Hi, we keep passing on hospital and university tenders because we have nothing for final room disinfection. I'd like a mobile fogger: staff push it into an empty ward or lab, plug it in, and it fills the room with a fine hydrogen peroxide mist (7.5% solution, drops of about 10 micrometres). Figure on 200 a year. It has to treat 150 m³ at 10 ml per m³ on one filling, with all the fog out within 60 minutes, and we'll be asked for an EN 17272 test. It stands in its own fog at 15 to 30 °C. One earthed 230 V socket, 1,000 W at most, because those circuits also feed fridges.

Between jobs it parks under a lab bench, cord off, in a space 600 wide, 650 deep and 700 mm high. People push it standing up, so the grip should be at 900 to 1,100 mm and take 100 N. Empty, it may weigh 25 kg, so that one person can still get it into a van. Someone looking through the door must see that it's running, and the liquid level should be visible without opening anything. A full spill has to stay inside and away from the mains. The customer's own technicians must be able to change the liquid side's wear parts without tools. Electrics and emergency stop to IEC 60204-1, which wants the stop at least 600 mm up.

Tenders go to the lowest compliant price, so works cost has to stay under €2,500 and tooling for the whole machine under €50,000. We have the usual equipment builder's shop, with machining, sheet metal, welding, painting and assembly. Our regular suppliers do castings, extrusions, mouldings, rubber, formed and printed plastics, springs and circuit boards.

The designer's answer:

## What 150 m³ asks for

150 m³ × 10 ml/m³ = 1,500 ml, and in 60 minutes that is 25 ml/min. I take a 2 litre bottle and a pump that reaches 30 ml/min. The other hard limits are 1,000 W, 25 kg, the space under the bench, and 2 litres of loose peroxide beside 230 V.

## Making the fog

| Way | At 25 ml/min | Result |
|---|---|---|
| Evaporate on a hot plate | 25 g/min × 2.6 kJ/g = 1.1 kW | over the power limit |
| Ultrasonic discs | about four discs in an open bath | slops when pushed |
| Compressed air and liquid in one nozzle | 560 W compressor, 90 l/min at 2.5 bar | chosen |

Two nozzles share the flow, so that each plume carries half the liquid and is less likely to wet what it meets. They sit at the front corners, 273 mm apart, aimed 34° up and 40° outward, each with an 80 mm fan behind it.

In each nozzle, air leaves through a ring between a 1.4 mm needle and a 2 mm jet: π/4 × (2² − 1.4²) = 1.6 mm². At 2.5 bar, air at the speed of sound brings about 40 l/min per mm². I count on 70% of that in so narrow a ring: 45 l/min, half of what the compressor gives. The ring is only 0.30 mm wide. Needle and air cap are therefore centred by pilots with 0.03 and 0.04 mm of play, not by their threads.

## Bottle beside compressor

Stacking is the obvious way to a small footprint. The compressor's heads end at 310 mm on their mounts, bottle and cap need 256 mm, and the outlets another 187 mm. That makes 753 mm, over the 700 allowed.

So bottle and compressor stand side by side, with a partition from chassis to deck between them. Electrics and outlets go above, on the deck. Supply, contactor and board have their own gasketed cover there, since the outlet fans draw fog through the hood.

The tray under the bottle holds 2.5 litres. Pans under the outlets and a gutter under the pump drain into it, beside a leak sensor.

## Frame and skin

A 1 mm steel skin of about 1 m² weighs 8 kg; 3 mm ABS weighs 3 kg. Injection moulds for pieces this large would use up the tooling money. Formed ABS needs only simple hollow tools, and front and rear panels share one.

The skin carries nothing heavy. Six stainless posts join an aluminium chassis and deck. These two sheets take about 1.1 litres of metal, so steel of the same thickness would add nearly 6 kg and break the 25 kg limit.

## 450 W of heat, without the fog

The cooling fan blows inward through a washable mist filter, so the compressor bay is under slight pressure and leaks outward. An estimated 85 m³/h carries 450 W with a 16 K rise: 46 °C in a 30 °C room.

The same stream crosses a coil of 1.9 m of aluminium tube, which cools the compressed air from about 130 to 53 °C in a 23 °C room. That is estimated to stay above its dew point, which is about 45 °C even for saturated room air (2.8 kPa × 3.5 = 9.8 kPa), so I leave out a water trap.

The compressor turns at 23 Hz. Its 6.1 kg stand on two stages of rubber, 40 N/mm together, and swing at 12 to 13 Hz, about half its speed.

## Dosing

A peristaltic pump keeps peroxide inside two silicone tubes, one per nozzle. Bore 2.0 mm² × 155 mm round the race × 2 = 0.62 ml a turn, so 25 ml/min needs 40 rpm. The tubes ask an estimated 0.28 N·m; the geared stepper gives 0.54.

The tubes wear, so the pump faces a round front hatch. Its 76 × 80 mm face shows whole through the 135 mm opening, and four thumb screws free its cover. The hatch's weight turns it with 0.11 N·m, and two friction hinges hold 0.30, so it stays where it is let go.

## Pushing and parking

The three-stage handle puts the grip's top at 985 mm and sinks below the hood. At 100 N the middle tubes are worst: 50 N × 430 mm / 275 mm³ = 78 MPa. Aluminium 6063-T6 yields at about 170 MPa, but the sum leaves out the lock pins' holes, and the handle's maker has yet to name the alloy and show that it bears the load with them. Four castors rated at 50 kg each carry the machine; the rear pair has brakes.

## Pieces

| Pieces | Material | Process |
|---|---|---|
| Hood, end panels, skirt | ABS V0, 3 mm | formed, routed, painted |
| Window cover; service cover | ABS; ABS V0, 4 mm | routed |
| Chassis, deck, shroud | aluminium 5052, 3.42, 2.28, 1.52 mm | laser, bend |
| Posts, brackets, compressor's sub-base | stainless 304, 1.52 to 2.66 mm | laser, bend |
| Partition | ABS V0, 3 mm | laser, bent hot |
| Console, louvre, grilles, window frame, hatch with its catch, frame and arm, pans, gutter | resin | printed |
| Bottle cradle, catch bolt | PETG | filament printed |
| Electrics cover; drip tray | ABS V0; PETG, 2 mm | vacuum formed |
| Duct | ABS | injection moulded |
| Nozzle, tip; air cap | stainless 316; aluminium 6061 | turned |
| Pump housing, rotor, rollers, cover | PVC, aluminium, acetal, acrylic | milled, turned, turned, laser cut |
| Aftercooler; manifold | aluminium 3003; 6061 | bent tube; milled |
| Pane, diffuser; gaskets and hatch seal | acrylic; foam | laser cut, the diffuser also bent hot |
| Cover rail, sill; catch spring; board | ABS; stainless 301; FR4 | sawn; coiled; etched and assembled |

At 200 sets, printing spares the small shaped pieces their moulds. The duct is the exception. At 400 a year, one moulding guides the air, holds nozzle and grille, and bolts to the fan. Printed pieces can have undercuts; formed ones need 1.2 to 3° of draft and round edges.

## Bought units and leads

Compressor, fans, geared stepper, supply, contactor, castors, handle, touch panel, sensors and fittings are bought. No brass or plain steel touches the liquid.

Sensors, pump, lights, console, stop and compressor connect by keyed plugs on sealed sockets, so the electrics cover stays shut when one is changed. A PTFE loop of 60 mm radius lets the compressor shake. Liquid hoses have slack for lifting the bottle out.

## Assembly and service

Chassis, partition, posts and castors come first, then compressor, tray and skirt. The deck is wired and fitted out on the bench and screwed to the posts; the pump follows from the front. Panels, hood, grilles, handle and side covers close it; the stop's lead is plugged in before the hood comes down.

Each outlet stands on soft mounts, and fingers on its grille draw it into line as the grille goes in.

To refill, pull off the magnetic window cover, open the strap, and lean the bottle out by 38°.

## Check

| Target | Verdict |
|---|---|
| 150 m³ in 60 min | met on pump rate: 1,500 / 30 = 50 min |
| Drop size, EN 17272 | to be tested |
| 600 × 650 × 700 mm | met: 498 × 571 × 636, castors swung out and stop button included |
| 25 kg empty | about 24.5 kg without the cord, by adding up the pieces; to be weighed, as the margin is thin |
| 1,000 W | met when running: 560 W + 24 V × 1.7 A = about 600 W; open at start, when the compressor takes 9 A, or 2.1 kVA, for a moment: the buyer is to be asked whether the limit covers that, and if so the motor needs a start limiter |
| Grip 900 to 1,100 mm, 100 N | height met: 985 mm; tubes see 78 MPa, their alloy and pin holes still to be settled; brackets and bushes to be tested |
| 15 to 30 °C, in fog | to be tested, with the plastics' life |
| Running light, visible level | level met: window with lit bottle, though the last half litre is seen only from close above; light met: strips at front and rear wrap round the corners, so that every side shows one |
| Spill | met by volume: 2.5 litres against 2; splashes toward the mains side to be tested |
| Liquid wear parts without tools | met for the pump tubes: finger catch, thumb screws, push-on unions; missed for the nozzles' O-rings and check valves, which need spanners |
| IEC 60204-1 | stop height met: 617 to 636 mm; its contacts still to be sealed against the fog in the hood; the rest to be tested |
| €2,500, €50,000 tooling | not costed; formed skin, shared panel tool and printed pieces serve it, but both sums have to be worked out before release |

The stop sits on the hood, and its head ends at 597 + 39 = 636 mm. Beside the screen on the side console it would be only about 480 mm up, 120 mm too low. So the hood carries a lead and an opening where fog settles, though it has to lift off for service. The button's seal closes the opening. It doesn't shield the contacts below, past which the outlet fans draw fog through the hood. The stop must therefore still be bought with sealed contacts and a moulded-on lead. The lead lies in a loop of about 0.4 m, so that the hood can be raised by 250 mm before the plug is drawn from the electrics' cover; unplugged, it stops the drives as the button does.

The rear panel has the front's light and diffuser too; they wrap round the corners, so that every side shows one. With the front's alone, the front or the window would have to face the door. A wire along the skirt feeds the rear strip from the front one.

The nozzles' O-rings and the check valves must still become changeable by hand. To be worked out are a grip on bezel and tip that fingers reach, as the bezel lies 1 mm deep in a 28 mm opening, and a place for the check valves within reach of the hatch. Whether the nozzles then drip has to be tested.

Other weak spots:
- If a sill blocks the wheels, 240 N × 195 mm / 975 mm = 48 N of push or pull at the drawn-out grip starts to tip the machine. So it must be moved by a low hold there. As nobody can count on that, the castors stand far out, with both axles 0.2 × 975 mm = 195 mm from the centre of gravity. Forward and back, the machine thus only just stands a push of a fifth of its weight, as stability tests of floor-standing equipment ask, and only if its centre of gravity lies midway. With the front castors 16 mm further in it would be 44 N, and with the rear ones 56 mm further in, 34 N. A push harder than 48 N still tips it, and the centre of gravity is to be measured. Sideways it stands less: the axles can swing in to 122 mm from the middle, so that 240 N × 122 mm / 975 mm = 30 N at the drawn-out grip tips it, and less than that toward the compressor's side. The handle must therefore be sunk whenever the machine is left standing. That doesn't settle it: even at the hood's top, 240 N × 122 mm / 597 mm = 49 N barely reaches the fifth, and toward the compressor's side it falls short. The axles must come as far out sideways as they are fore and aft, on wider arms still to be worked out.
- The grilles' slots are only a quarter of their pitch, so fan flow and throw must be measured.
- The tray's drain is 60 mm above the floor and needs a flat dish. One of 300 × 250 × 40 mm has to come with the machine, and isn't in the model yet; its 3 litres would take the tray's 2.5.

The model that follows doesn't have O-rings and check valves that change by hand yet, nor sealed contacts on the stop, nor castors that stand wide enough sideways. I hold back its release for all of them: the stop and the castors guard people, and the rest are a must of the brief.

design.py (build123d, millimetres) builds the pieces and their assembly, and ends with product, the parts list, where each made piece names the folder of its shop programs. Its other words: bodies: what moves as one, the first standing still; joins: how the copies of a body hold; joints: a tree, each at 0 in the pose drawn; stops: copies that meet at the end of a range; rolls: how it runs on the floor; springs: their two ends; cables: drawn only; order: each copy with the way it comes from, and how far; show: about six seconds of the product at work; along: threaded on before the wire is fixed; in_place: wound, tied or threaded where it sits; carries: the load of its use; yearly: how many are made in a year; spec: the ratings, loads, sizes and flows of such a product; turn: leaves its place by turning; drives: what moves each axis; tools: tool points with their payload. Part 1 of 5:

FILE: design.py
"""Mobile hydrogen peroxide room fogger: a pushed cabinet on four castors, with two air nozzles at its front corners."""

import functools
import math

from build123d import *


# Shell. The front is -y, the window side -x.
WALL = 3
DRAFT = 1.2  # the formed walls lean to leave their hollow tools, from which they shrink away
BODY_W, BODY_D, CORNER_R = 388, 500, 55
RETURN_Y = 124  # the end panels reach round the corners to here, under the side covers
SKIRT_Z, STEP_Z, LIGHT_Z, BAND_Z, BELT_Z, SEAM_Z, TOP_Z = 77, 168, 187, 229, 240, 412, 597
SEAM = 0.5
BAND_IN, BAND_Y = 6, 185  # the recessed band under each end panel
DIFFUSER_Y = BAND_Y + 1.5
SKIRT_OUT = 1
SKIRT_EDGE = 6
UPSTAND_W, UPSTAND_D, UPSTAND_R, UPSTAND_H, UPSTAND_DRAFT = 330, 463, 40, 14, 3
BOTTLE_WAY = (90, 173, 12)  # the notch in step and upstand that the bottle leans through: width, reach, corner
LEDGE, LEDGE_HIGH, LEDGE_LOW, LEDGE_BACK = 6, 535, 450, 25
LEDGE_EDGE, ROOT_R = 4, (1.8, 4)
KNEE_R, HEEL_R = 45, 20
TOP_W, SIDE_SLOPE, SIDE_BLEND = 294, 35, 45
TOP_D, END_SLOPE, END_BLEND = 428, 50, 8
FACET_EDGE = 8
ARC_R, ARC_Z, ARC_DEEP = 66, 396, 1.6  # the shallow recess over the hatch
HOOD_SCREW_Y, HOOD_SCREW_Z = 80, 427
STOP_AT = (95, 60)  # on the hood's flat top, on the console's side

# Side covers and window
COVER_T, COVER_W, COVER_Z, COVER_TOP, COVER_SHOULDER, COVER_FLAT, COVER_EDGE = 4, 300, 170, 516, 474, 228, 2
WINDOW_W, WINDOW_H, WINDOW_Y, WINDOW_Z, WINDOW_R = 146, 222, -39, 295, 4
REVEAL, REVEAL_WALL, REVEAL_HEAD, REVEAL_LIP, PANE_T = 13, 7, 3, 5, 2
SILL_L, SILL_H, SILL_T = 100, 12, 3  # the lip under the front of the window
RAIL, COVER_GAP = 8, 0.15
MAGNET_SEAT, MAGNET_T = 10.1, 3
GRIP_NOTCH_W, GRIP_NOTCH_H, GRIP_NOTCH_DEEP = 100, 16, 2  # for the fingertips, behind the window cover's top edge
VENT_L, VENT_W, VENT_PITCH, VENT_ROWS, VENT_X, VENT_Z = 80, 5, 11, 10, 90, 320  # the cooling air's way out, in the rear panel

# Console and louvre on the service cover: x toward the rear, y up from the floor, z out. A sealed desk above, the cooling air's intake under it
CONSOLE_W, CONSOLE_Z, LOUVRE_Z, CONSOLE_OUT, CONSOLE_EDGE, CONSOLE_RIM, CONSOLE_BEVEL = 236, (396, 503), (215, 395), 76, 4, 6, (42, 36)
CONSOLE_ROWS, CONSOLE_BOSS, CONSOLE_PILOT, CONSOLE_LEAD = (223, 387, 404, 492), (8, 14), (2.4, 11.5), (60, 406)
DESK_SLOPE, DESK_LEDGE = 50, 8  # a standing user sees the desk 26 degrees off its normal
SCREEN_W, SCREEN_H, SCREEN_BODY, SCREEN_HOLES, SCREEN_AT = 121, 76, (142, 90, 14), (132, 80), (-2, -3)  # from the desk's middle
INTAKE_OUT, PLENUM, SLATS, SLAT_PITCH, SLAT_DEEP, SLAT_T, WEEP_SLOT = 44, 20, 14, 11, 10, 2, (24, 4)
MIST_FILTER, FILTER_SEAT, FILTER_LIP, FILTER_TAB = (228, 171, 10), 8, 2, (12, 30, 3)  # 85 m3/h cross it at 0.7 m/s
COOLING_FAN_AT = (-62, 346)

# Hatch, in its own frame: z out of the front panel, y up
HATCH_D, HATCH_Z, HATCH_GAP = 146, 330, 0.7
HATCH_PAD_D, HATCH_T = 132, 5
RECESS_W, RECESS_H, RECESS_Y, RECESS_DEEP = 50, 35, -47.5, 1.5
CATCH_W, CATCH_H, CATCH_Y, CATCH_RISE, CATCH_TRAVEL = 34, 22, -52, 5, 8
STEM_W, STEM_H, CATCH_SCREW_X = 20, 6, 5
BOLT_W, BOLT_T, BOLT_TOP, BOLT_NOSE, BOLT_REACH, BOLT_RAMP = 28, 11.5, -36, 12, 3, 25  # it covers the catch's slot all through its travel
GUIDE_T, GUIDE_H, GUIDE_ENDS = 3, 6, (-59, -28)  # ribs beside the bolt
SPRING_D, SPRING_WIRE, SPRING_COILS, SPRING_L, SPRING_FREE, SPRING_SEAT = 6, 0.5, 11, 24, 30, 4
RING_IN, RING_OUT, RING_T, RING_LEAD, SEAL_OUT, SEAL_T, SEAL_SEAT = 135, 160, 5, 0.5, 146, 3, 3.1
BEAD_D, BEAD_W, BEAD_H = 141, 1.6, 0.95  # only this bead presses the seal, by 28% of its thickness
HINGE_Y, HINGE_Z, HINGE_LUG, HATCH_OPEN = 91, -12, 6.5, 100
STAY_D, STAY_FLAT, STAY_L, STAY_SHAFT, STAY_SHAFT_FLAT = 8, 3.5, 12, 4, 1.5  # two friction hinges of 0.15 N m, against 0.11 N m of the hatch's weight
ARM_W, ARM_R, ARM_T, ARM_SEAT, ARM_FOOT, ARM_ENDS, ARM_SCREWS = 36, 29, 8, -11, 7, (30, 58), [(-11, 36), (11, 36), (-11, 48), (11, 48)]
PLAY = 0.3  # between printed pieces that move

# Outlets, in the frame of a facet: z along the spray, y up the facet
AIM_UP, AIM_OUT, OUTLET = 34, 40, (136.5, 200.5, 553)
GRILLE_R, GRILLE_LOBES, GRILLE_BULGE, GRILLE_GAP, GRILLE_CUT = 30, [(28, 16), (-28, 16), (0, -35)], 3, 0.6, 6
REBATE, NOTCH_WAY, FINGER_L, FINGER_TAPER = 1.5, (24, 13.2, 5), 6, 4  # the hood's ledge lies between grille and duct; three fingers lead the duct in
SLOT_CENTRE, SLOT_FIRST, SLOT_PITCH, SLOTS, SLOT_W, RIB_W, RIB_ANGLE, GRILLE_RIM = 54, 17, 9.7, 11, 2.4, 3, 36, 6.5
OUTLET_D, NOTCH_Y, NOTCH_W, NOTCH_H, NOTCH_DEEP, NOTCH_SEAT = 28, 40, 12, 7, 3, 6
DUCT_L, DUCT_WALL, DUCT_IN, DUCT_NECK, DUCT_FLARE, DUCT_THROAT, DUCT_DRAFT = 80, 2, 2.5, 12, 45, 76, 1
DUCT_FLANGE, DUCT_SEAT_Y, DUCT_RIB, DUCT_ROUND, INSERT_HOLE, BOSS_POCKET, WEEP_D = 3, 31, 2, 0.04, 10, (4, 14), 4
HUB_FRONT, HUB_BACK, HUB_KEY = -20, -24, (10, 2.5, 2)  # the key lies on the nozzle's flat
NOZZLE_D, NOZZLE_FLAT, NOZZLE_L, NOZZLE_EDGE, NOSE_D, NOSE_PITCH, NOSE_L, RELIEF_D, RELIEF_W = 22, 9, 22, 0.8, 16, 1, 17, 14.4, 2
SPIGOT_BORE, SPIGOT_PLAY, SPIGOT_L, SPIGOT_EDGE, NOSE_NUT = 14.5, 0.04, 5, 0.4, (19, 3)  # centres the bezel
SPIGOT_D = SPIGOT_BORE - SPIGOT_PLAY
CORD, GROOVE_W, GROOVE_DEEP = 1, 1.5, 0.75  # the two O-rings of a nozzle, squeezed by a quarter
NOZZLE_PORT, NOZZLE_THREAD, VALVE_DRILL, VALVE_THREAD = 9, 7.5, 6.2, 4.8
AIR_WAY_D, AIR_WAY_X, AIR_WAY_Z, LIQUID_D, LIQUID_Z, TIP_DRILL, TIP_TAP = 3.2, 4.6, -13.5, 2.5, -7.5, 12.5, 10.7
TIP_THREAD, TIP_STUD, TIP_RELIEF, TIP_FLATS, TIP_HEX, TIP_CONE, TIP_L = 4, 9.5, (3, 1.5), 6, 2.5, (5, 1.1), 6.3
TIP_SEAT, TIP_SEAT_L, TIP_SEAT_DRILL, TIP_LEAD, TIP_PLAY, TIP_PILOT_L, TIP_GROOVE = 4.5, 4.5, (4.4, 5), 0.3, 0.03, 4, 1.6  # a reamed seat centres the tip by its pilot
TIP_PILOT = TIP_SEAT - TIP_PLAY
# 45 l/min of air leave each nozzle at the speed of sound, through the ring of 1.6 mm2 (0.30 +-0.05 wide) between needle and jet, and tear the liquid into drops of about 10 micrometres
NEEDLE_D, ORIFICE_D, TIP_BORE, JET_D = 1.4, 0.6, (1.6, 11.5), 2
BEZEL_D, BEZEL_L, BEZEL_EDGE, BEZEL_HOLE_R, BEZEL_HOLE = 27, 15.5, 0.8, 9, (4, 2.5)
BEZEL_SEAT, BEZEL_THREAD, BEZEL_CORE, BEZEL_GROOVE, CHAMBER_D, CHAMBER_L = 9.5, 4.5, 6, 6.8, 12.6, 11  # from its back
ELBOW_H, ELBOW_REACH, VALVE_L = 14, 21, 22
# An outlet stands on three soft mounts, and gives 2.5 mm sideways to about 7 N when its grille draws it into the hood
FOOT_L, FOOT_HOLES, MOUNT_D, MOUNT_H, MOUNT_STUD, MOUNT_NUT = 55, [(-28, 12.5), (28, 12.5), (0, -18.5)], 15, 15, 10, 4
# The pan under an outlet, about its drain, which lies plumb under the nozzle
PAN_R, PAN_Y, PAN_CORNER, PAN_H, PAN_FALL, PAN_BOSS, NIPPLE_D, NIPPLE_BORE, NIPPLE_L, NIPPLE_BEAD = 46, (3, 92), 12, 16, 3, 10.5, 8, 5, 15, 0.5

# Frame: stainless posts and brackets between an aluminium chassis and deck, with self-clinching nuts
CHASSIS_T, HEAVY, THICK, THIN, DECK_T = 3.42, 2.66, 1.9, 1.52, 2.28
CHASSIS_Z, DECK_Z = 85, 410  # the chassis's top and the deck's underside
CHASSIS_W, CHASSIS_D, CHASSIS_R, CHASSIS_SIDE, CHASSIS_END, CHASSIS_LEG, CHASSIS_BEND = 369, 472, 46, 236, 260, 18, 4.5
POST_W, POST_LEG, POST_TAB_W, POST_TAB, POST_COLUMN, POST_FOOT = 54, 16, 44, 18, 18, (-14, 12)
PANEL_ROWS, COVER_ROWS, HANDLE_ROWS = (215, 385), (255, 345), (255, 385)
DECK_D, DECK_R, DECK_NOTCH_W, DECK_NOTCH_Y, DECK_SIDE, DECK_LEG = 488, 52, 110, -184, 220, 22
SKIRT_PILLARS = [(-173, -60), (173, -60), (-168, -213), (168, -213), (-168, 213), (168, 213)]
REAR_POST_Y, REAR_PILLAR, PILLAR_HOLE = 227, 25, 9.5  # the handle stands on pillars that pass through the rear panel
EARTHS, DECK_EARTH = [(30, 192), (112, 186)], (142, 178)  # the first carries the incoming earth alone
LUG_ANGLES, LUG_T, EARTH_NUT, TOOTHED_WASHER, SPRING_WASHER = [(180,), (180, 0), (180, 270)], 0.8, 3.2, (8, 0.5, 4.3), (7.6, 0.9, 4.1)
PILLAR_THREAD = 8
PARTITION_X, PARTITION_Y, PARTITION_T, PARTITION_LEG, PARTITION_SCREWS = -9, 173, 3, 20, (-60, 140)
WING_END, WING_TOP, TONGUES, TONGUE_W = 160.5, 404, (-130, -60), 20  # the wings pass the skirt's opening, and end 11 from the posts
STEPPER_WAY, BRACKET_WAY = (45, 71, 48), (32, 402)  # room for the pump's motor: to the right, deep, high; and for its bracket's leg: deep, from this height up
CLIP_BASE, CLIP_T, CLIP_BORE, CLIP_W = 20, 1.5, 11, 8
CLEAR_M3, CLEAR_M4, CLEAR_M6, CLEAR_M8, CLINCH_M4, CLINCH_STANDOFF, SINK_M3, SINK_M4 = 3.4, 4.5, 6.6, 8.5, 5.4, 4.2, 6.8, 9
G18, G18_PITCH, G18_CORE, G14, G14_PITCH, G14_CORE = 9.73, 0.907, 8.8, 13.16, 1.337, 11.8  # ISO 228 pipe threads G1/8 and G1/4

# Castors: the swivel's place, and the way its wheels trail
WHEEL_D, WHEEL_W, WHEEL_DISC, CASTOR_W, TRAIL, CASTOR_STEM = 65, 16, 53, 54, 24, 10
CASTORS = [(-146, -219, -5), (146, -219, 98), (-150, 219, 190), (150, 219, 160)]  # pushed or pulled, the leading axle is 195 from the centre of gravity

# Telescopic handle, drawn out
HANDLE_X, HANDLE_Y = 69, 266
OUTER_TUBE, MIDDLE_TUBE, UPPER_TUBE = (24, 16), (21, 13), (18, 10)
HANDLE_WALL, TIGHT, BRACKET_PLATE = 1.2, 0.03, 5
OUTER_Z, OUTER_TOP, MIDDLE_TOP, GRIP_Z, GRIP_TOP, STAGE_L, COLLAR_H, COLLAR_LIP = 200, 545, 730, 947, 985, 335, 6, 2
MIDDLE_TRAVEL, UPPER_TRAVEL = MIDDLE_TOP - OUTER_TOP - COLLAR_H, GRIP_Z - MIDDLE_TOP

# Compressor on two stages of soft rubber buffers, which swing at 12 Hz, half of its speed
COMPRESSOR_X, COMPRESSOR_FEET, COMPRESSOR_AXIS, HEAD_Y, HEAD_TOP = 80, (90, 140), 62, 82, 162
BUFFER_D, BUFFER_H, BUFFER_STUD, BUFFER_NUT, LOWER_BUFFERS = 20, 30, 18, 6, (100, 230)
SUBBASE_W, SUBBASE_Y, SUBBASE_LEG, CAPACITOR = 130, (-132, 163), 10, (15, 142)
MANIFOLD, MANIFOLD_SIZE, GALLERY_L, AIR_PORTS, AIR_INLET_Y, MANIFOLD_SCREWS = (24, -64), (36, 70, 30), 60, (-21, 0, 21), 9, [(-12.5, 27), (12.5, -27)]
PORT_THREAD, PORT_DEEP, MAIN_REACH, MAIN_HOLE, LOOP_R, LOOP_LEAN = 8, 12, 28, 24, 60, 45
# Aftercooler: the cooling fan blows room air across 1.9 m of tube in a shroud, at 2 m/s; 2.3 W/K take the air's 1.8 W/K from 130 to about 53 C
COIL, COIL_TUBE, COIL_WALL, COIL_R, COIL_PITCH, COIL_TURNS, HOT_TAIL, TAIL_R = (102.5, -131), 8, 1, 32.5, 13, 9.25, 62, 30
SHROUD_X, SHROUD_H, SHROUD_GAP, SHROUD_LIFT, SHROUD_KEY, SHROUD_POINTS = (52, 165), 86, 10, 10, 8, [(x, y) for x in (60, 150) for y in (-110, -42)]
CLAMP_AT, CLAMP_W, CLAMP_H, CLAMP_HOLE, CLAMP_SLIT, COUPLING_FLATS, COUPLING_NUT, COUPLING_L, COUPLING_IN = (35, 41), 14, 16, 11, 0.4, 13, 12, 34, 16

# Peristaltic pump, in its own frame: z from the bracket toward the hatch, y up
PUMP_Y, PUMP_W, PUMP_ABOVE, PUMP_BELOW, PUMP_T, PUMP_FLOOR, PUMP_CORNER = -184, 76, 38, 42, 24, 4.5, 6
RACE_R, RACE_LEAD, TUBE_D, TUBE_WALL, TUBE_Z, TUBE_SLOT, SLOT_Z = 27, 0.8, 4.8, 1.6, (14.4, 21), 4.4, 12
UNION_D, UNION_T, UNION_BARB, UNION_BARBS = 6, 2, 7, (2.2, 3)
ROTOR_D, ROTOR_Z, ROTOR_T, ROTOR_HUB, ROTOR_L, ROTOR_EDGE, SET_SCREW_Z = 46, 5, 5, 18, 16, 0.5, 15
PILOT_BORE, PILOT_DEEP, SHAFT_HOLE, ROTOR_BORE, PIN_HOLE, ROLLER_BORE, PUMP_TAP, PUMP_TAP_DRILL = 22.05, 2.2, 14, 8.03, 3.97, 4.1, 10, 12  # the 4 mm pins are 0.03 tight
TUBE_SLOTS = (TUBE_SLOT / 2 - RACE_R, 0, RACE_R - TUBE_SLOT / 2)  # two grip the tubes; the middle one drains, and admits the key
ROLLER_D, ROLLER_L, ROLLER_R, ROLLER_GAP = 14.6, 13.3, 17, 0.2  # greased; they squeeze the two walls of a tube by 14%
PUMP_COVER_T, PUMP_COVER_HOLES = 4, [(-30, 30), (30, 30), (-32.5, -20), (32.5, -20)]
PUMP_BRACKET_W, PUMP_BRACKET_LEG, PUMP_BRACKET_HOLES, PUMP_SCREWS = 84, 24, 60, [(-32.5, 5), (32.5, 5)]

# Bottle and drip tray
BOTTLE_X, BOTTLE_Y, BOTTLE_Z, BOTTLE_D, BOTTLE_BODY, BOTTLE_H, NECK_D = -90, 22, 140, 119, 205, 245, 45  # 2 litres to the shoulder; the neck is GL45
BOTTLE_TILT = 38  # it is leant out over the cradle's lip, and drawn out along its axis
TRAY_W, TRAY_L, TRAY_Y, TRAY_H, TRAY_WALL, TRAY_DRAFT, TRAY_R, TRAY_RIM, TRAY_END = 148, 322, -8, 60, 2, 3, 18, 4, 17
CRADLE_WALL, CRADLE_PLAY, CRADLE_RIM, CRADLE_LEDGE, CRADLE_BACK = 2.5, 0.7, 4, 9, 130
LEVEL_TURN, LEVEL_Z = -22, 10  # the level sensor, round from the rear and above the bottle's base
STRAP_Z, STRAP_W, STRAP_T = 105, 20, 1.5  # above the bottle's base
DIP_X, BARB_Z, BARB_L = 7, 8, 14  # the cap's elbows lead the hoses off level
DRAIN, DRAIN_D, DRAIN_FLANGE, DRAIN_L = (-125, -100), 16, (26, 1.5), 24
GUTTER_X, GUTTER_W, GUTTER_Z, GUTTER_H, GUTTER_FALL, SPOUT_W, SPOUT_L = (-78, 72), 45, 218, 20, 3, 45, 34
GUTTER_IN, GUTTER_IN_RISE = 13, 30  # the nipples for the pans' hoses

# Electrics
INLET_Z, STOP_HOLE = 283, 22.3
SUPPLY, CONTACTOR = (5, 140), (132, 112)
BOARD, BOARD_SIZE, BOARD_CORNER, BOARD_HOLES, BOARD_LIFT = (23, 47), (110, 80, 1.6), 3, (100, 70), 10
CASE, CASE_ROOM, CASE_R, CASE_WALL, CASE_RIM, CASE_DRAFT, CASE_SCREW_X = (45, 97), (226, 194, 62), 10, 2, 12, 3, 80  # the cover over all three
GASKET_T, GASKET_SET = 3, 2
SOUND, SOUND_D, MEMBRANE = (-2, -45), 10, (18, 0.3)  # over the buzzer; the membrane passes sound and stops mist
PROBE, PROBE_HOLES, PROBE_LIFT = (-118, 168), 54, 80  # its sensors stand in the stream of room air, 45 behind the left intake
SOCKETS = {"pump": (-37.5, -33), "left fan": (-26, -33), "right fan": (-17, -33), "band light": (-8.5, -33), "bottle light": (-1, -33), "level": (7.5, -33), "leak": (18, -33), "screen": (33, -33),
           "pressure": (-38, 33), "probe": (-23.5, 33), "contactor": (-7, 33), "stop": (11, 33), "cooling fan": (26, 33), "supply": (36.5, 33)}  # the plugs on the board

# Every lead ends in a keyed plug, on a sealed socket under the deck or on the electrics' cover. IEC 61076-2: M8, and S-coded M12 for the mains
DECK_LEADS = {"pump": ("Four-way", 98, 22), "cooling fan": ("Five-way", 120, 22), "console": ("Four-way", 142, 22), "mains": ("Mains", 100, 174), "compressor": ("Motor", 140, 58),
              "leak": ("Five-way", -45, 14), "band light": ("Three-way", -45, 36), "bottle light": ("Three-way", -45, 58), "level": ("Four-way", -45, 80)}
CASE_LEADS, CASE_LEAD_Z = {"pressure": ("Four-way", "front", 38), "right fan": ("Three-way", "front", 60), "left fan": ("Three-way", "left", 18), "probe": ("Five-way", "left", 41), "stop": ("Four-way", "front", 92)}, 42
COUPLING_THREAD = {"Three-way": 8, "Four-way": 8, "Five-way": 8, "Mains": 12, "Motor": 12}
LIVE_PLUG = "Mains"  # fed from its lead, so its plug is the female half and its socket has the pins
SOCKET_BODY = {8: (10, 0.75, 15), 12: (16, 1.5, 19)}  # thread in the panel, its pitch, and the length behind the flange
SOCKET_FLANGE, SOCKET_NUT, SOCKET_PLAY = {8: (13, 3), 12: (20, 4)}, {8: (12, 2.5), 12: (19, 3)}, 0.2
PLUG_IN, PLUG_BODY = {8: 6.5, 12: 8.5}, {8: (12.5, 36.5), 12: (20, 46.5)}

# Axial fans, 80 x 25
FAN_S, FAN_T, FAN_FL, FAN_BORE = 80, 25, 4, 76.4  # side, depth, flanges, air duct
FAN_P, FAN_HOLE = 71.5, 4.3  # screw holes
FAN_HUB, FAN_BLADES, FAN_ARMS, FAN_ARM, FAN_WIRE = 35, 7, 4, 3, 1.4  # rotor, struts and leads
GUARD_WIRE, GUARD_PITCH, GUARD_RINGS, GUARD_EYE = 1.6, 6.4, 5, 8  # finger guard

# Pump motor, NEMA 17 with a planetary gearbox
STEPPER_S, STEPPER_L, STEPPER_FRONT, STEPPER_REAR, STEPPER_CH = 42.3, 40, 8, 9, 4.5  # side, length, end caps, corners
GEARBOX_D, GEARBOX_L, GEARBOX_PCD, GEARBOX_TAP, GEARBOX_PILOT, GEARBOX_PH = 36, 27.3, 28, 7, 22, 2  # body, M3 holes and centring boss
STEPPER_D, STEPPER_SL, STEPPER_FLAT, STEPPER_CL, STEPPER_WIRE = 8, 20, 7, 15, 1.2  # shaft, its flat, and leads
LEADS_Z = STEPPER_REAR * 0.6 - STEPPER_L - GEARBOX_L

# Power supply
SUPPLY_L, SUPPLY_W, SUPPLY_H = 129, 97, 30
SUPPLY_HOLE_PITCH, SUPPLY_THREAD, SUPPLY_SCREW_IN = (105, 77), 3, 2  # tapped holes in the base
SUPPLY_ENDS, SUPPLY_PITCH, SUPPLY_STEP = 7, 9.5, 17  # screw terminals
SUPPLY_VENTS, SUPPLY_VENT_X = (12, 10), -8.5

# Mini contactor
CONTACTOR_SIZE, CONTACTOR_BASE, CONTACTOR_HOLES = (45, 58, 57), 3, (35, 50)
CONTACTOR_STEP, CONTACTOR_NOSE, CONTACTOR_PITCH, CONTACTOR_WIRE_Z = (26, 42), 34, 8.6, 33  # terminal shoulders, the top between them, and the terminals

# Mains inlet, IEC 60320 C14
INLET_W, INLET_H, INLET_CORE, INLET_T = 50, 51.5, 31, 3  # flange
INLET_CUT_W, INLET_CUT_H, INLET_CUT_R, INLET_SCREWS, INLET_SCREW = 27.5, 47.5, 2, (-20, 20), 3.4  # cut-out and screws
INLET_PINS_Y, INLET_FUSE_Y, INLET_SWITCH_Y, INLET_TILT = -13.5, 0.3, 14, 9  # pins, fuse drawer and rocker
INLET_BEHIND, INLET_TAB, INLET_TAB_L = 24, 4.8, 8  # body and tabs

# Stop button, IEC 60947 22 mm
STOP_D, STOP_COLLAR, STOP_COLLAR_H, STOP_NUT, STOP_NUT_H, STOP_PANEL, STOP_MAX_PANEL = 22, 29.5, 11, 29, 6, 2, 5  # body and fixing ring
STOP_HEAD, STOP_HEAD_H, STOP_RISE, STOP_TRAVEL = 40, 19, 39, 5  # mushroom head
STOP_DEEP, STOP_BLOCK_W, STOP_BLOCK_L, STOP_BLOCKS, STOP_SCREW = 47, 10, 38, 2, 5.5  # contact blocks

# Grommet of the console's lead
GROMMET_HOLE, GROMMET_T, GROMMET_BORE, GROMMET_OD, GROMMET_F = 8, COVER_T, 5, 11, 1.5  # groove, bore and flanges

CORNERS = [(-1, -1), (1, -1), (-1, 1), (1, 1)]
SIDES = (-1, 1)
LOW = (Align.CENTER, Align.CENTER, Align.MIN)
HIGH = (Align.CENTER, Align.CENTER, Align.MAX)
UP, DOWN = (0, 0, 1), (0, 0, -1)


def sin(degrees):
    return math.sin(math.radians(degrees))


def cos(degrees):
    return math.cos(math.radians(degrees))


def tan(degrees):
    return math.tan(math.radians(degrees))


def grid(across, along, centre=(0, 0)):
    """The four corners of a hole pattern."""
    return [(centre[0] + sx * across / 2, centre[1] + sy * along / 2) for sx, sy in CORNERS]


def flat(places):
    return [(p.position.X, p.position.Y) for p in places]


def facet(sx, sy):
    """The sloping face at a top corner, with its origin at the outlet."""
    aim = Vector(sx * sin(AIM_OUT) * cos(AIM_UP), sy * cos(AIM_OUT) * cos(AIM_UP), sin(AIM_UP))
    return Plane((sx * OUTLET[0], sy * OUTLET[1], OUTLET[2]), x_dir=Vector(UP).cross(aim), z_dir=aim)


def wall_plane(origin, outward):
    """A frame on an upright wall: z out of it, y up."""
    return Plane(origin, x_dir=Vector(UP).cross(Vector(outward)), z_dir=outward)


# Where things sit. A screw's place is under its head, with z toward the driver.
FLIP = Rot(180, 0, 0)
DECK_TOP = DECK_Z + DECK_T
CHASSIS_UNDER = CHASSIS_Z - CHASSIS_T
POST_H = DECK_Z - CHASSIS_Z
POST_Y = RETURN_Y + POST_W / 2
HOOD_IN = BODY_W / 2 - WALL
DECK_W = 2 * (HOOD_IN - (DECK_Z + 2 * DECK_T - SEAM_Z) * tan(DRAFT) - 2 * DECK_T / cos(DRAFT))  # its flanges lie on the hood's walls
SIDE_POSTS = [Pos(sx * (HOOD_IN - POST_W / 2 * tan(DRAFT)), sy * POST_Y, CHASSIS_Z) * Rot(0, 0, 90 - sx * (90 - sy * DRAFT)) for sx, sy in CORNERS]
REAR_POSTS = [Pos(s * HANDLE_X, REAR_POST_Y, CHASSIS_Z) * Rot(0, 0, 90) for s in SIDES]
POSTS = SIDE_POSTS + REAR_POSTS
POST_FEET = [post * Pos(POST_FOOT[0], s * POST_FOOT[1], 0) for post in POSTS for s in SIDES]


def on_web(post, column, z):
    return post * wall_plane((0, column * POST_COLUMN, z - CHASSIS_Z), (1, 0, 0)).location


def on_side_posts(rows, which):
    """Holes in the column that lies under a side cover."""
    return [on_web(SIDE_POSTS[k], -CORNERS[k][0] * CORNERS[k][1], z) for k in which for z in rows]


HANDLE_HOLES = [on_web(post, s, z) for post in REAR_POSTS for s in SIDES for z in HANDLE_ROWS]
POST_NUTS = [[*[p * Pos(0, 0, -THIN) * FLIP for p in web], *[p * Pos(0, 0, THIN) for p in POST_FEET[2 * k:2 * k + 2]], *[p * Pos(0, 0, POST_H - THIN) * FLIP for p in POST_FEET[2 * k:2 * k + 2]]]
             for k, web in enumerate([*[on_side_posts(PANEL_ROWS + COVER_ROWS, [n]) for n in range(4)], HANDLE_HOLES[:4], HANDLE_HOLES[4:]])]
FOOT_SCREWS = [p * Pos(0, 0, -CHASSIS_T) * FLIP for p in POST_FEET]
DECK_SCREWS = [p * Pos(0, 0, POST_H + DECK_T) for p in POST_FEET]
PANEL_SCREWS = [p * Pos(0, 0, WALL) for p in on_side_posts(PANEL_ROWS, range(4))]
STRIKE_SCREWS = [p * Pos(0, 0, WALL) for p in on_side_posts(COVER_ROWS, (0, 2))]  # magnetic stainless, for the window cover's magnets
COVER_SCREWS = [wall_plane((BODY_W / 2 + COVER_GAP + COVER_T, (p * Pos(0, 0, WALL + COVER_T)).position.Y, p.position.Z), p.z_axis.direction).location for p in on_side_posts(COVER_ROWS, (1, 3))]
HOOD_SCREWS = [Plane((sx * (BODY_W / 2 - (HOOD_SCREW_Z - SEAM_Z) * tan(DRAFT)), sy * HOOD_SCREW_Y, HOOD_SCREW_Z), x_dir=(0, 1, 0), z_dir=(sx * cos(DRAFT), 0, sin(DRAFT))).location for sx, sy in CORNERS]
ARC_PLANE = Plane((0, -BODY_D / 2, SEAM_Z), x_dir=(1, 0, 0), z_dir=(0, -cos(DRAFT), sin(DRAFT))).shift_origin((0, -BODY_D / 2 + (ARC_Z - SEAM_Z) * tan(DRAFT), ARC_Z))

FRONT = wall_plane((0, -BODY_D / 2, HATCH_Z), (0, -1, 0))
REAR = wall_plane((0, BODY_D / 2, 0), (0, 1, 0))
LEFT = wall_plane((-BODY_W / 2 - COVER_GAP, 0, 0), (-1, 0, 0))
RIGHT = wall_plane((BODY_W / 2 + COVER_GAP, 0, 0), (1, 0, 0))
HATCH, PUMP = FRONT.location, wall_plane((0, PUMP_Y, HATCH_Z), (0, -1, 0)).location
WINDOW = LEFT.location * Pos(-WINDOW_Y, WINDOW_Z)
PANE_HOLES = [(sx * (WINDOW_W + REVEAL_WALL) / 2, k * (WINDOW_H / 2 - 15)) for sx in SIDES for k in (-1, 0, 1)]
COVER_HOLES = grid(2 * COVER_SCREWS[-1].position.Y, COVER_ROWS[1] - COVER_ROWS[0], (0, sum(COVER_ROWS) / 2))
BOLT_Z = -HATCH_T - PLAY
SPRING_Y, SPRING_Z = BOLT_TOP - SPRING_SEAT, BOLT_Z - BOLT_T / 2

OUTLETS = [facet(*c).location for c in CORNERS[:2]]
INTAKES = [facet(*c).location for c in CORNERS[2:]]
NOZZLES = [o * Pos(0, 0, HUB_BACK) for o in OUTLETS]
TIPS, BEZELS = [[n * Pos(0, 0, z) for n in NOZZLES] for z in (NOSE_L, NOSE_L - BEZEL_SEAT)]
BRACKET_BEND = 90 + AIM_UP
BRACKET_RISE = OUTLET[2] - (DUCT_L + 2 * THICK) * sin(AIM_UP) - DECK_TOP - PAN_BOSS - MOUNT_H - 2 * THICK  # from the foot's bend axis to the fan's axis
BRACKET_DROP = BRACKET_RISE / cos(AIM_UP)
BRACKETS = [o * Pos(0, 0, -DUCT_L) for o in OUTLETS]
FOOT_FRAME = Pos(0, -BRACKET_DROP, -2 * THICK) * Rot(BRACKET_BEND, 0, 0) * Pos(0, -FOOT_L / 2, 2 * THICK)  # under the foot, z down
BRACKET_HOLES = [b * FOOT_FRAME * Pos(x, y) for b in BRACKETS for x, y in FOOT_HOLES]
MOUNTS = [p * Pos(0, 0, MOUNT_H) * FLIP for p in BRACKET_HOLES]
PANS = [Pos(s * OUTLET[0], -OUTLET[1], DECK_TOP) * Rot(0, 0, s * AIM_OUT) for s in SIDES]
PAN_BOSSES = flat([PANS[0].inverse() * p for p in MOUNTS[:3]])
FANS = [*[b * Pos(0, 0, -THICK) * FLIP for b in BRACKETS], RIGHT.location * Pos(*COOLING_FAN_AT, -FAN_T) * Rot(0, 0, 90)]
FAN_POINTS = grid(FAN_P, FAN_P)

SWIVELS = [Pos(x, y, CHASSIS_UNDER) * Rot(0, 0, angle) for x, y, angle in CASTORS]
AXLE_Z = WHEEL_D / 2 - CHASSIS_UNDER
WHEELS = [s * Pos(TRAIL, 0, AXLE_Z) * Rot(side * 90, 0, 0) * Pos(0, 0, CASTOR_W / 2 - WHEEL_W) for s in SWIVELS for side in SIDES]
SUBBASE_Z = CHASSIS_Z + BUFFER_H
COMPRESSOR = Pos(COMPRESSOR_X, 0, SUBBASE_Z + HEAVY + BUFFER_H)
BUFFERS = [*[Pos(x, y, CHASSIS_Z) for x, y in grid(*LOWER_BUFFERS, (COMPRESSOR_X, 0))], *[Pos(x, y, SUBBASE_Z + HEAVY) for x, y in grid(*COMPRESSOR_FEET, (COMPRESSOR_X, 0))]]
CAPACITOR_AT = Pos(COMPRESSOR_X + CAPACITOR[0], CAPACITOR[1], SUBBASE_Z + HEAVY)
FILTER_AT = COMPRESSOR * Pos(0, HEAD_Y + 35, HEAD_TOP - 12) * Rot(-90, 0, 0)
MANIFOLD_AT = Pos(*MANIFOLD, DECK_TOP + GASKET_SET) * Rot(0, 0, 180)
MAIN_FITTINGS = [COMPRESSOR * Pos(0, -HEAD_Y - 35, HEAD_TOP - 12) * Rot(90, 0, 0) * Rot(0, 0, 270 - LOOP_LEAN), MANIFOLD_AT * Pos(0, AIR_INLET_Y) * FLIP * Rot(0, 0, 90)]  # x along the tube
COIL_L, TAIL_Z = COIL_TURNS * COIL_PITCH, DECK_Z - SHROUD_LIFT - THIN - CLAMP_H / 2
COIL_AT = Plane((*COIL, TAIL_Z - COIL_R), x_dir=(1, 0, 0), z_dir=(0, 1, 0)).location
MAIN_H = MANIFOLD_AT.position.Z - TAIL_Z
COOL_TAIL = (COIL[0] - MANIFOLD[0] - TAIL_R, COIL[1] + COIL_L - TAIL_R - MAIN_FITTINGS[1].position.Y - MAIN_REACH + COUPLING_IN)  # before and after its bend
CLAMPS = [COIL_AT * Pos(COIL_R, CLAMP_AT[0], -CLAMP_H / 2) * FLIP * Rot(0, 0, 90), Pos(COIL[0] - CLAMP_AT[1], COIL[1] + COIL_L, TAIL_Z + CLAMP_H / 2)]  # hot and cool tail; z toward the shroud
CLAMP_HALVES = [half for c in CLAMPS for half in (c, c * Pos(0, 0, -CLAMP_H) * Rot(0, 180, 0))]
CLAMP_NUTS = [c * Pos(0, -CLAMP_HOLE, THIN) for c in CLAMPS]
COUPLING = COIL_AT * Pos(COIL_R, HOT_TAIL - COUPLING_IN) * Rot(-90, 0, 0)
SHROUD_W = CLAMP_H / 2 + COIL_L + SHROUD_GAP
SHROUD = Pos(sum(SHROUD_X) / 2, COIL[1] - CLAMP_H / 2 + SHROUD_W / 2, DECK_Z - SHROUD_LIFT)
AIR_OUTLETS = [MANIFOLD_AT * Pos(0, y, MANIFOLD_SIZE[2]) for y in AIR_PORTS]
SENSOR_AT = MANIFOLD_AT * Pos(0, MANIFOLD_SIZE[1] / 2, MANIFOLD_SIZE[2] / 2) * Rot(-90, 0, 0)
ELBOWS = [n * Pos(0, 0, -NOZZLE_L) * Rot(0, 0, 90) * FLIP for n in NOZZLES]
VALVES = [n * Pos(0, NOZZLE_FLAT, LIQUID_Z) * Rot(-90, 0, 0) for n in NOZZLES]
ROLLER_AXES = [PUMP * Rot(0, 0, 90 + 120 * k) * Pos(ROLLER_R, 0) for k in range(3)]
TUBE_R = RACE_R - TUBE_D / 2
PUMP_BRACKET_POINTS = [(s * PUMP_BRACKET_HOLES / 2, PUMP_Y + 2 * THICK + PUMP_BRACKET_LEG / 2) for s in SIDES]
TRAY_HOLES = [(0, s * (TRAY_L + TRAY_END) / 2) for s in SIDES]
TRAY_POINTS = [(BOTTLE_X + x, TRAY_Y + y) for x, y in TRAY_HOLES]
CRADLE_R = BOTTLE_D / 2 + CRADLE_PLAY + CRADLE_WALL
CRADLE_SEAT = BOTTLE_Z - CHASSIS_Z - TRAY_WALL
PARTITION_HOLE_X = 2 * PARTITION_T + PARTITION_LEG / 2
PARTITION_POINTS = [(PARTITION_X + PARTITION_HOLE_X, y) for y in PARTITION_SCREWS]
WING_Y, WING_TONGUE_X = PARTITION_Y + 1.5 * PARTITION_T, WING_END - TONGUE_W / 2 - 2
WING_TONGUES = [(-s * WING_TONGUE_X, s * WING_Y) for s in SIDES]
GUTTER = Pos(0, -PARTITION_Y - 2 * PARTITION_T, GUTTER_Z)
GUTTER_INLETS = [Pos(x - s * TRAY_WALL, -OUTLET[1] - GUTTER.position.Y, GUTTER_IN) * Rot(0, s * (90 - GUTTER_IN_RISE), 0) for s, x in zip(SIDES, GUTTER_X)]
DRAIN_AT = Pos(*DRAIN, CHASSIS_Z + TRAY_WALL)
CHASSIS_NUTS = SKIRT_PILLARS + TRAY_POINTS + PARTITION_POINTS
CONTACTOR_POINTS = grid(*CONTACTOR_HOLES, CONTACTOR)[::3]
CASE_EDGE = [size / 2 + CASE_WALL + CASE_RIM / 2 for size in CASE_ROOM[:2]]
CASE_HOLES = [*grid(2 * CASE_SCREW_X, 2 * CASE_EDGE[1]), *[(s * CASE_EDGE[0], 0) for s in SIDES]]
CASE_AT, SOUND_AT = Pos(*CASE, DECK_TOP + GASKET_SET), Pos(*SOUND, CASE_ROOM[2] + CASE_WALL)
CASE_WALLS = {side: wall_plane((x * (CASE_ROOM[0] / 2 + CASE_WALL), y * (CASE_ROOM[1] / 2 + CASE_WALL), 0), (x, y, 0)).location * Rot(-CASE_DRAFT, 0, 0) for side, x, y in (("front", 0, -1), ("left", -1, 0))}
CASE_SOCKETS = [CASE_WALLS[side] * Pos(along if side == "front" else -along, CASE_LEAD_Z) for _, side, along in CASE_LEADS.values()]
LEADS = {**{lead: (kind, Pos(x, y, DECK_Z) * FLIP, DECK_T) for lead, (kind, x, y) in DECK_LEADS.items()},
         **{lead: (CASE_LEADS[lead][0], CASE_AT * place, CASE_WALL) for lead, place in zip(CASE_LEADS, CASE_SOCKETS)}}  # kind, the socket's seat with z toward the plug, and the panel
CASE_POINTS = [(CASE[0] + x, CASE[1] + y) for x, y in CASE_HOLES]
PROBE_POINTS = [(PROBE[0] + s * PROBE_HOLES / 2, PROBE[1]) for s in SIDES]
MANIFOLD_POINTS = [(MANIFOLD[0] + x, MANIFOLD[1] + y) for x, y in MANIFOLD_SCREWS]
DECK_POINTS = CONTACTOR_POINTS + PROBE_POINTS + MANIFOLD_POINTS + CASE_POINTS
DECK_NUTS = [*[Pos(x, y, DECK_Z) * FLIP for x, y in DECK_POINTS], *[Pos(x, y, DECK_TOP) for x, y in SHROUD_POINTS], *[p * Pos(0, 0, -WALL - DECK_T) * FLIP for p in HOOD_SCREWS]]
SUPPLY_AT, CONTACTOR_AT, PROBE_AT = Pos(*SUPPLY, DECK_TOP), Pos(*CONTACTOR, DECK_TOP), Pos(*PROBE, DECK_TOP + PROBE_LIFT)
SUPPLY_HOLES = grid(*SUPPLY_HOLE_PITCH)
SUPPLY_FEET = [SUPPLY_AT * Pos(x, y, -DECK_T) * FLIP for x, y in SUPPLY_HOLES]
STEPPER_AT = PUMP * Rot(0, 0, 90)
GEARBOX_HOLES = flat(PolarLocations(GEARBOX_PCD / 2, 4, 45))
UNIONS = [PUMP * Pos(s * TUBE_R, -PUMP_BELOW, z) * Rot(-90, 0, 0) for z in TUBE_Z for s in SIDES]
INLET_AT = REAR.location * Pos(0, INLET_Z)
ROCKER = INLET_AT * Pos(0, INLET_SWITCH_Y, INLET_T - 1)
CONSOLE = RIGHT.location * Pos(0, 0, COVER_T + GASKET_SET)
CONSOLE_POINTS = [(s * (CONSOLE_W / 2 - CONSOLE_RIM), z) for s in SIDES for z in CONSOLE_ROWS]
DESK_RISE = (CONSOLE_OUT - DESK_LEDGE) * tan(DESK_SLOPE)
DESK = Pos(0, CONSOLE_Z[1] - DESK_RISE / 2, (CONSOLE_OUT + DESK_LEDGE) / 2) * Rot(DESK_SLOPE - 90, 0, 0)
SCREEN, STOP = CONSOLE * DESK * Pos(*SCREEN_AT), Pos(*STOP_AT, TOP_Z)
FILTER_SLOT = Pos(0, LOUVRE_Z[0] + WALL + MIST_FILTER[1] / 2, PLENUM + WALL)
GROMMET = RIGHT.location * Pos(*CONSOLE_LEAD, COVER_T)
HANDLE_TUBES = [Pos(s * HANDLE_X, HANDLE_Y) for s in SIDES]
BOTTLE_LIGHT = wall_plane((PARTITION_X, BOTTLE_Y, BOTTLE_Z + 100), (-1, 0, 0)).location
CLIPS = [wall_plane((PARTITION_X, -30, 390), (-1, 0, 0)).location]
WALL_PLUG = Pos(490, -765, 19.75) * Rot(0, 0, 38) * Rot(-90, 0, 0)
HINGE, SPRING = HATCH * Pos(0, HINGE_Y, HINGE_Z), HATCH * Pos(0, SPRING_Y, SPRING_Z) * Rot(-90, 0, 0)
STAYS = [HINGE * Rot(0, s * 90, 0) * Pos(0, 0, ARM_W / 2 + PLAY) for s in SIDES]
CRANK = COMPRESSOR * Pos(0, 0, COMPRESSOR_AXIS) * Rot(-90, 0, 0)
LEVEL_SENSOR = Pos(BOTTLE_X, BOTTLE_Y, BOTTLE_Z) * Rot(0, 0, LEVEL_TURN) * wall_plane((0, CRADLE_R + 0.5, LEVEL_Z), (0, 1, 0)).location
LEAK_SENSOR = Pos(BOTTLE_X + 35, -110, CHASSIS_Z + TRAY_WALL)
EARTH_SEATS = [*[Pos(x, y, CHASSIS_Z) for x, y in EARTHS], Pos(*DECK_EARTH, DECK_TOP)]  # on each stud: toothed washer, nut, lugs, spring washer, nut
LUGS = [seat * Pos(0, 0, TOOTHED_WASHER[1] + EARTH_NUT + k * LUG_T) * Rot(0, 0, angle) for seat, angles in zip(EARTH_SEATS, LUG_ANGLES) for k, angle in enumerate(angles)]
LUG_TOPS = [seat * Pos(0, 0, TOOTHED_WASHER[1] + EARTH_NUT + len(angles) * LUG_T) for seat, angles in zip(EARTH_SEATS, LUG_ANGLES)]
BOARD_TOP = DECK_Z + BOARD_LIFT + BOARD_SIZE[2]


# Shell

def side_x(inset, y):
    """The side wall at y: it leans in toward each end, so that the end panels leave their tool."""
    return BODY_W / 2 - inset - (y - RETURN_Y) * tan(DRAFT)


def plan(inset):
    """The cabinet's outline seen from above."""
    end = BODY_D / 2 - inset
    half = [(side_x(inset, y), s * y) for s, y in ((-1, end), (-1, RETURN_Y), (1, RETURN_Y), (1, end))]
    with BuildSketch() as outline:
        Polygon(*half, *[(-x, -y) for x, y in half], align=None)
        fillet([v for v in outline.vertices() if abs(v.Y) > RETURN_Y + 1], CORNER_R - inset)
    return outline.sketch


def end_plan(inset, back):
    """The front end of that outline, as far as y = -back."""
    end = BODY_D / 2 - inset
    with BuildSketch() as outline:
        Polygon((-side_x(inset, end), -end), (side_x(inset, end), -end), (side_x(inset, back), -back), (-side_x(inset, back), -back), align=None)
        fillet(outline.vertices().group_by(Axis.Y)[0], CORNER_R - inset)
    return outline.sketch


def shield(grow=0, shrink=1):
    """A grille's outline: a rounded triangle with bulging sides."""
    lobes = [(x * shrink, y * shrink) for x, y in GRILLE_LOBES]
    with BuildSketch() as outline:
        with BuildLine():
            for start, end in zip(lobes, lobes[1:] + lobes[:1]):
                SagittaArc(start, end, -GRILLE_BULGE * shrink)
        make_face()
        offset(amount=GRILLE_R + grow)
    return outline.sketch


def creases(part, above):
    """The edges over a height at which two faces meet at an angle."""
    normals = {}
    for face in part.faces():
        for edge in face.edges():
            normals.setdefault(edge, []).append(face.normal_at(edge @ 0.5))
    return [edge for edge, (a, b) in normals.items() if edge.bounding_box().min.Z > above and a.get_angle(b) > 5]


@functools.cache
def hood_body(inset, below=0):
    """The hood as a solid: its outside, or with an inset the room inside it."""
    top, high, low = TOP_Z - inset, LEDGE_HIGH - inset, LEDGE_LOW - inset
    with BuildPart() as crown:
        with BuildSketch(Plane.XY.offset(SEAM_Z)):
            RectangleRounded(BODY_W - 2 * (LEDGE + inset + 1), BODY_D - 2 * (LEDGE + inset), CORNER_R - LEDGE - inset)
        extrude(amount=top - SEAM_Z, taper=DRAFT)
        for plane, width, slope, blend in ((Plane.XZ, TOP_W, SIDE_SLOPE, SIDE_BLEND), (Plane.YZ, TOP_D, END_SLOPE, END_BLEND)):
            half, drop = width / 2 - inset * tan(slope / 2), TOP_Z - SEAM_Z + 10
            with BuildSketch(plane) as roof:
                Polygon((half, top), (-half, top), (-half - drop / tan(slope), top - drop), (half + drop / tan(slope), top - drop), align=None)
                fillet(roof.vertices().group_by(Axis.Y)[-1], blend - inset)
            extrude(amount=BODY_D, both=True, mode=Mode.INTERSECT)
        for corner in CORNERS:
            split(bisect_by=facet(*corner).offset(-inset), keep=Keep.BOTTOM)
        fillet(creases(crown.part, LEDGE_LOW), FACET_EDGE - inset)
    with BuildPart() as hood:
        extrude(Pos(0, 0, SEAM_Z - below) * plan(inset - below * tan(DRAFT)), LEDGE_HIGH + 10 - SEAM_Z + below, taper=DRAFT)
        knee, heel = [(-LEDGE_BACK - inset - (z - OUTLET[2]) * sin(AIM_UP)) / cos(AIM_UP) for z in (high, low)]
        for corner in CORNERS:  # the ledge drops at each corner, parallel to the facet
            face = facet(*corner)
            out = Vector(face.z_dir.X, face.z_dir.Y).normalized()
            with BuildSketch(Plane((face.origin.X, face.origin.Y, 0), x_dir=out, z_dir=out.cross(Vector(UP)))) as ledge:
                Polygon((-BODY_W, high), (knee, high), (heel, low), (CORNER_R, low), (CORNER_R, TOP_Z), (-BODY_W, TOP_Z), align=None)
                fillet(ledge.vertices().sort_by_distance((knee, high, 0))[0], KNEE_R - inset)
                fillet(ledge.vertices().sort_by_distance((heel, low, 0))[0], HEEL_R + inset)
            extrude(amount=BODY_W, both=True, mode=Mode.SUBTRACT)
        fillet(creases(hood.part, SEAM_Z + 1), LEDGE_EDGE - inset)
        add(crown.part)
        fillet(creases(hood.part, SEAM_Z + 1), ROOT_R[inset > 0])
    return hood.part


def countersinks(places, hole=CLEAR_M4, sink=SINK_M4):
    with BuildPart() as sinks:
        with Locations(*places):
            Cylinder(hole / 2, 2 * WALL, align=HIGH)
            with Locations((0, 0, 0.5)):
                Cone(hole / 2, sink / 2 + 0.5, (sink - hole) / 2 + 0.5, align=HIGH)
    return sinks.part


def grille_way():
    """The opening inside a grille's rebate, and the room for its screw's boss."""
    with BuildSketch() as boss:
        with Locations((0, NOTCH_Y)):
            RectangleRounded(*NOTCH_WAY)
    return shield(-DUCT_IN - DUCT_WALL), boss.sketch

def make_hood():
    with BuildPart() as hood:
        add(hood_body(0))
        add(hood_body(WALL, 1), mode=Mode.SUBTRACT)
        for corner in CORNERS:
            extrude(facet(*corner).offset(1) * shield(GRILLE_GAP), -REBATE - 1, mode=Mode.SUBTRACT)
            for opening in grille_way():
                extrude(facet(*corner) * opening, -GRILLE_CUT, mode=Mode.SUBTRACT)
        with Locations(ARC_PLANE):
            Cylinder(ARC_R, 2 * ARC_DEEP, mode=Mode.SUBTRACT)
        add(countersinks(HOOD_SCREWS), mode=Mode.SUBTRACT)
        with Locations(STOP):
            Cylinder(STOP_HOLE / 2, 4 * WALL, mode=Mode.SUBTRACT)
    return hood.part


@functools.cache
def panel_body(inset, back=RETURN_Y, beyond=0):
    """An end panel as a solid, lying at the front."""
    slope = math.degrees(math.atan2(BAND_IN, BELT_Z - BAND_Z))
    rise, bottom = inset * tan(slope / 2), STEP_Z + PLAY - beyond
    with BuildPart() as panel:
        extrude(Pos(0, 0, BELT_Z + rise) * end_plan(inset, back), SEAM_Z - SEAM + beyond - BELT_Z - rise)
        loft([Pos(0, 0, BAND_Z + rise) * end_plan(inset + BAND_IN, back), Pos(0, 0, BELT_Z + rise) * end_plan(inset, back)], ruled=True)
        extrude(Pos(0, 0, bottom) * end_plan(inset + BAND_IN, back), BAND_Z + rise - bottom)
        ramp = BAND_Y - inset * tan(22.5)  # at the sides the band runs out into the full width
        half = [(side_x(inset + BAND_IN, ramp) - 1, -ramp - 1), (side_x(inset, ramp - BAND_IN), BAND_IN - ramp), (side_x(inset, back), -back)]
        with BuildSketch(Plane.XY.offset(bottom)):
            Polygon(*half, *[(-x, y) for x, y in half[::-1]], align=None)
        extrude(amount=BELT_Z + rise - bottom)
    return panel.part


def return_screws():
    return [p * Pos(0, 0, WALL) for p in on_side_posts(PANEL_ROWS + COVER_ROWS, (0, 1))]


def panel_blank():
    with BuildPart() as panel:
        add(panel_body(0))
        add(panel_body(WALL, RETURN_Y - 1, 1), mode=Mode.SUBTRACT)
        add(countersinks(return_screws()), mode=Mode.SUBTRACT)
        with Locations((0, -BAND_Y - 1, LIGHT_Z)):  # room for the diffuser
            Box(BODY_W, BODY_D, BODY_D, align=(Align.CENTER, Align.MAX, Align.MAX), mode=Mode.SUBTRACT)
    return panel.part


def make_front_panel():
    with BuildPart() as panel:
        add(panel_blank())
        with Locations(FRONT):
            Cylinder(HATCH_D / 2 + HATCH_GAP, 4 * WALL, mode=Mode.SUBTRACT)
    return panel.part


def rear_openings():
    """Vents and inlet, seen from behind."""
    with BuildSketch() as openings:
        with Locations((0, VENT_Z)):
            with GridLocations(2 * VENT_X, VENT_PITCH, 2, VENT_ROWS):
                SlotOverall(VENT_L, VENT_W)
        with Locations((0, INLET_Z)):
            RectangleRounded(INLET_CUT_W, INLET_CUT_H, INLET_CUT_R)
    return openings.sketch


def rear_holes():
    """The rear panel's round holes by size, seen from behind."""
    return {CLEAR_M3: [(x, INLET_Z) for x in INLET_SCREWS], PILLAR_HOLE: [(p.position.X, p.position.Z) for p in HANDLE_HOLES]}


def make_rear_panel():  # formed in the front panel's tool, and turned round in the product
    face = FRONT.shift_origin((0, -BODY_D / 2, 0))
    with BuildPart() as panel:
        add(panel_blank())
        with BuildSketch(face):
            add(rear_openings())
            for d, points in rear_holes().items():
                with Locations(*points):
                    Circle(d / 2)
        extrude(amount=2 * WALL, both=True, mode=Mode.SUBTRACT)
    return panel.part


def upstand(inset, bottom, top):
    """The raised rim round the skirt's opening, as a solid."""
    inset += (bottom - STEP_Z) * tan(UPSTAND_DRAFT)
    with BuildPart() as rim:
        with BuildSketch(Plane.XY.offset(bottom)):
            RectangleRounded(UPSTAND_W - 2 * inset, UPSTAND_D - 2 * inset, UPSTAND_R - inset)
        extrude(amount=top - bottom, taper=UPSTAND_DRAFT)
    return rim.part


def skirt_body(inset, beyond=0):
    grow = SKIRT_OUT - inset + (STEP_Z - SKIRT_Z + beyond) * tan(DRAFT)
    with BuildPart() as skirt:
        with BuildSketch(Plane.XY.offset(SKIRT_Z - beyond)):
            RectangleRounded(BODY_W + 2 * grow, BODY_D + 2 * (grow - SKIRT_OUT), CORNER_R + grow)
        extrude(amount=STEP_Z - inset - SKIRT_Z + beyond, taper=DRAFT)
        fillet(skirt.edges().group_by(Axis.Z)[-1], SKIRT_EDGE - inset)
        add(upstand(inset, STEP_Z - inset, STEP_Z + UPSTAND_H + beyond))
        fillet(skirt.faces().filter_by(Plane.XY).sort_by(Axis.Z)[1].inner_wires()[0].edges(), ROOT_R[inset > 0])
    return skirt.part


def post_notches():
    """Where the side posts pass through the skirt's step."""
    with BuildSketch() as notches:
        with Locations(*[Pos(*flat([p])[0]) * Rot(0, 0, p.orientation.Z) * Pos(-POST_TAB / 2 - THIN, 0) for p in SIDE_POSTS]):
            RectangleRounded(POST_TAB + 2 * THIN + 1, POST_W + 2, 3.5)
    return notches.sketch


def bottle_way():
    width, reach, corner = BOTTLE_WAY
    with BuildSketch() as notch:
        with Locations((-reach, BOTTLE_Y)):
            RectangleRounded(2 * corner + 2, width, corner, align=(Align.MIN, Align.CENTER))
    return notch.sketch


def make_skirt():
    with BuildPart() as skirt:
        add(skirt_body(0))
        add(skirt_body(WALL, 1), mode=Mode.SUBTRACT)
        with BuildSketch(Plane.XY.offset(STEP_Z)):
            add(post_notches())
            with Locations(*SKIRT_PILLARS):
                Circle(CLEAR_M4 / 2)
        extrude(amount=WALL + 1.5, both=True, mode=Mode.SUBTRACT)
        extrude(Pos(0, 0, STEP_Z) * bottle_way(), UPSTAND_H + 1, both=True, mode=Mode.SUBTRACT)
    return skirt.part
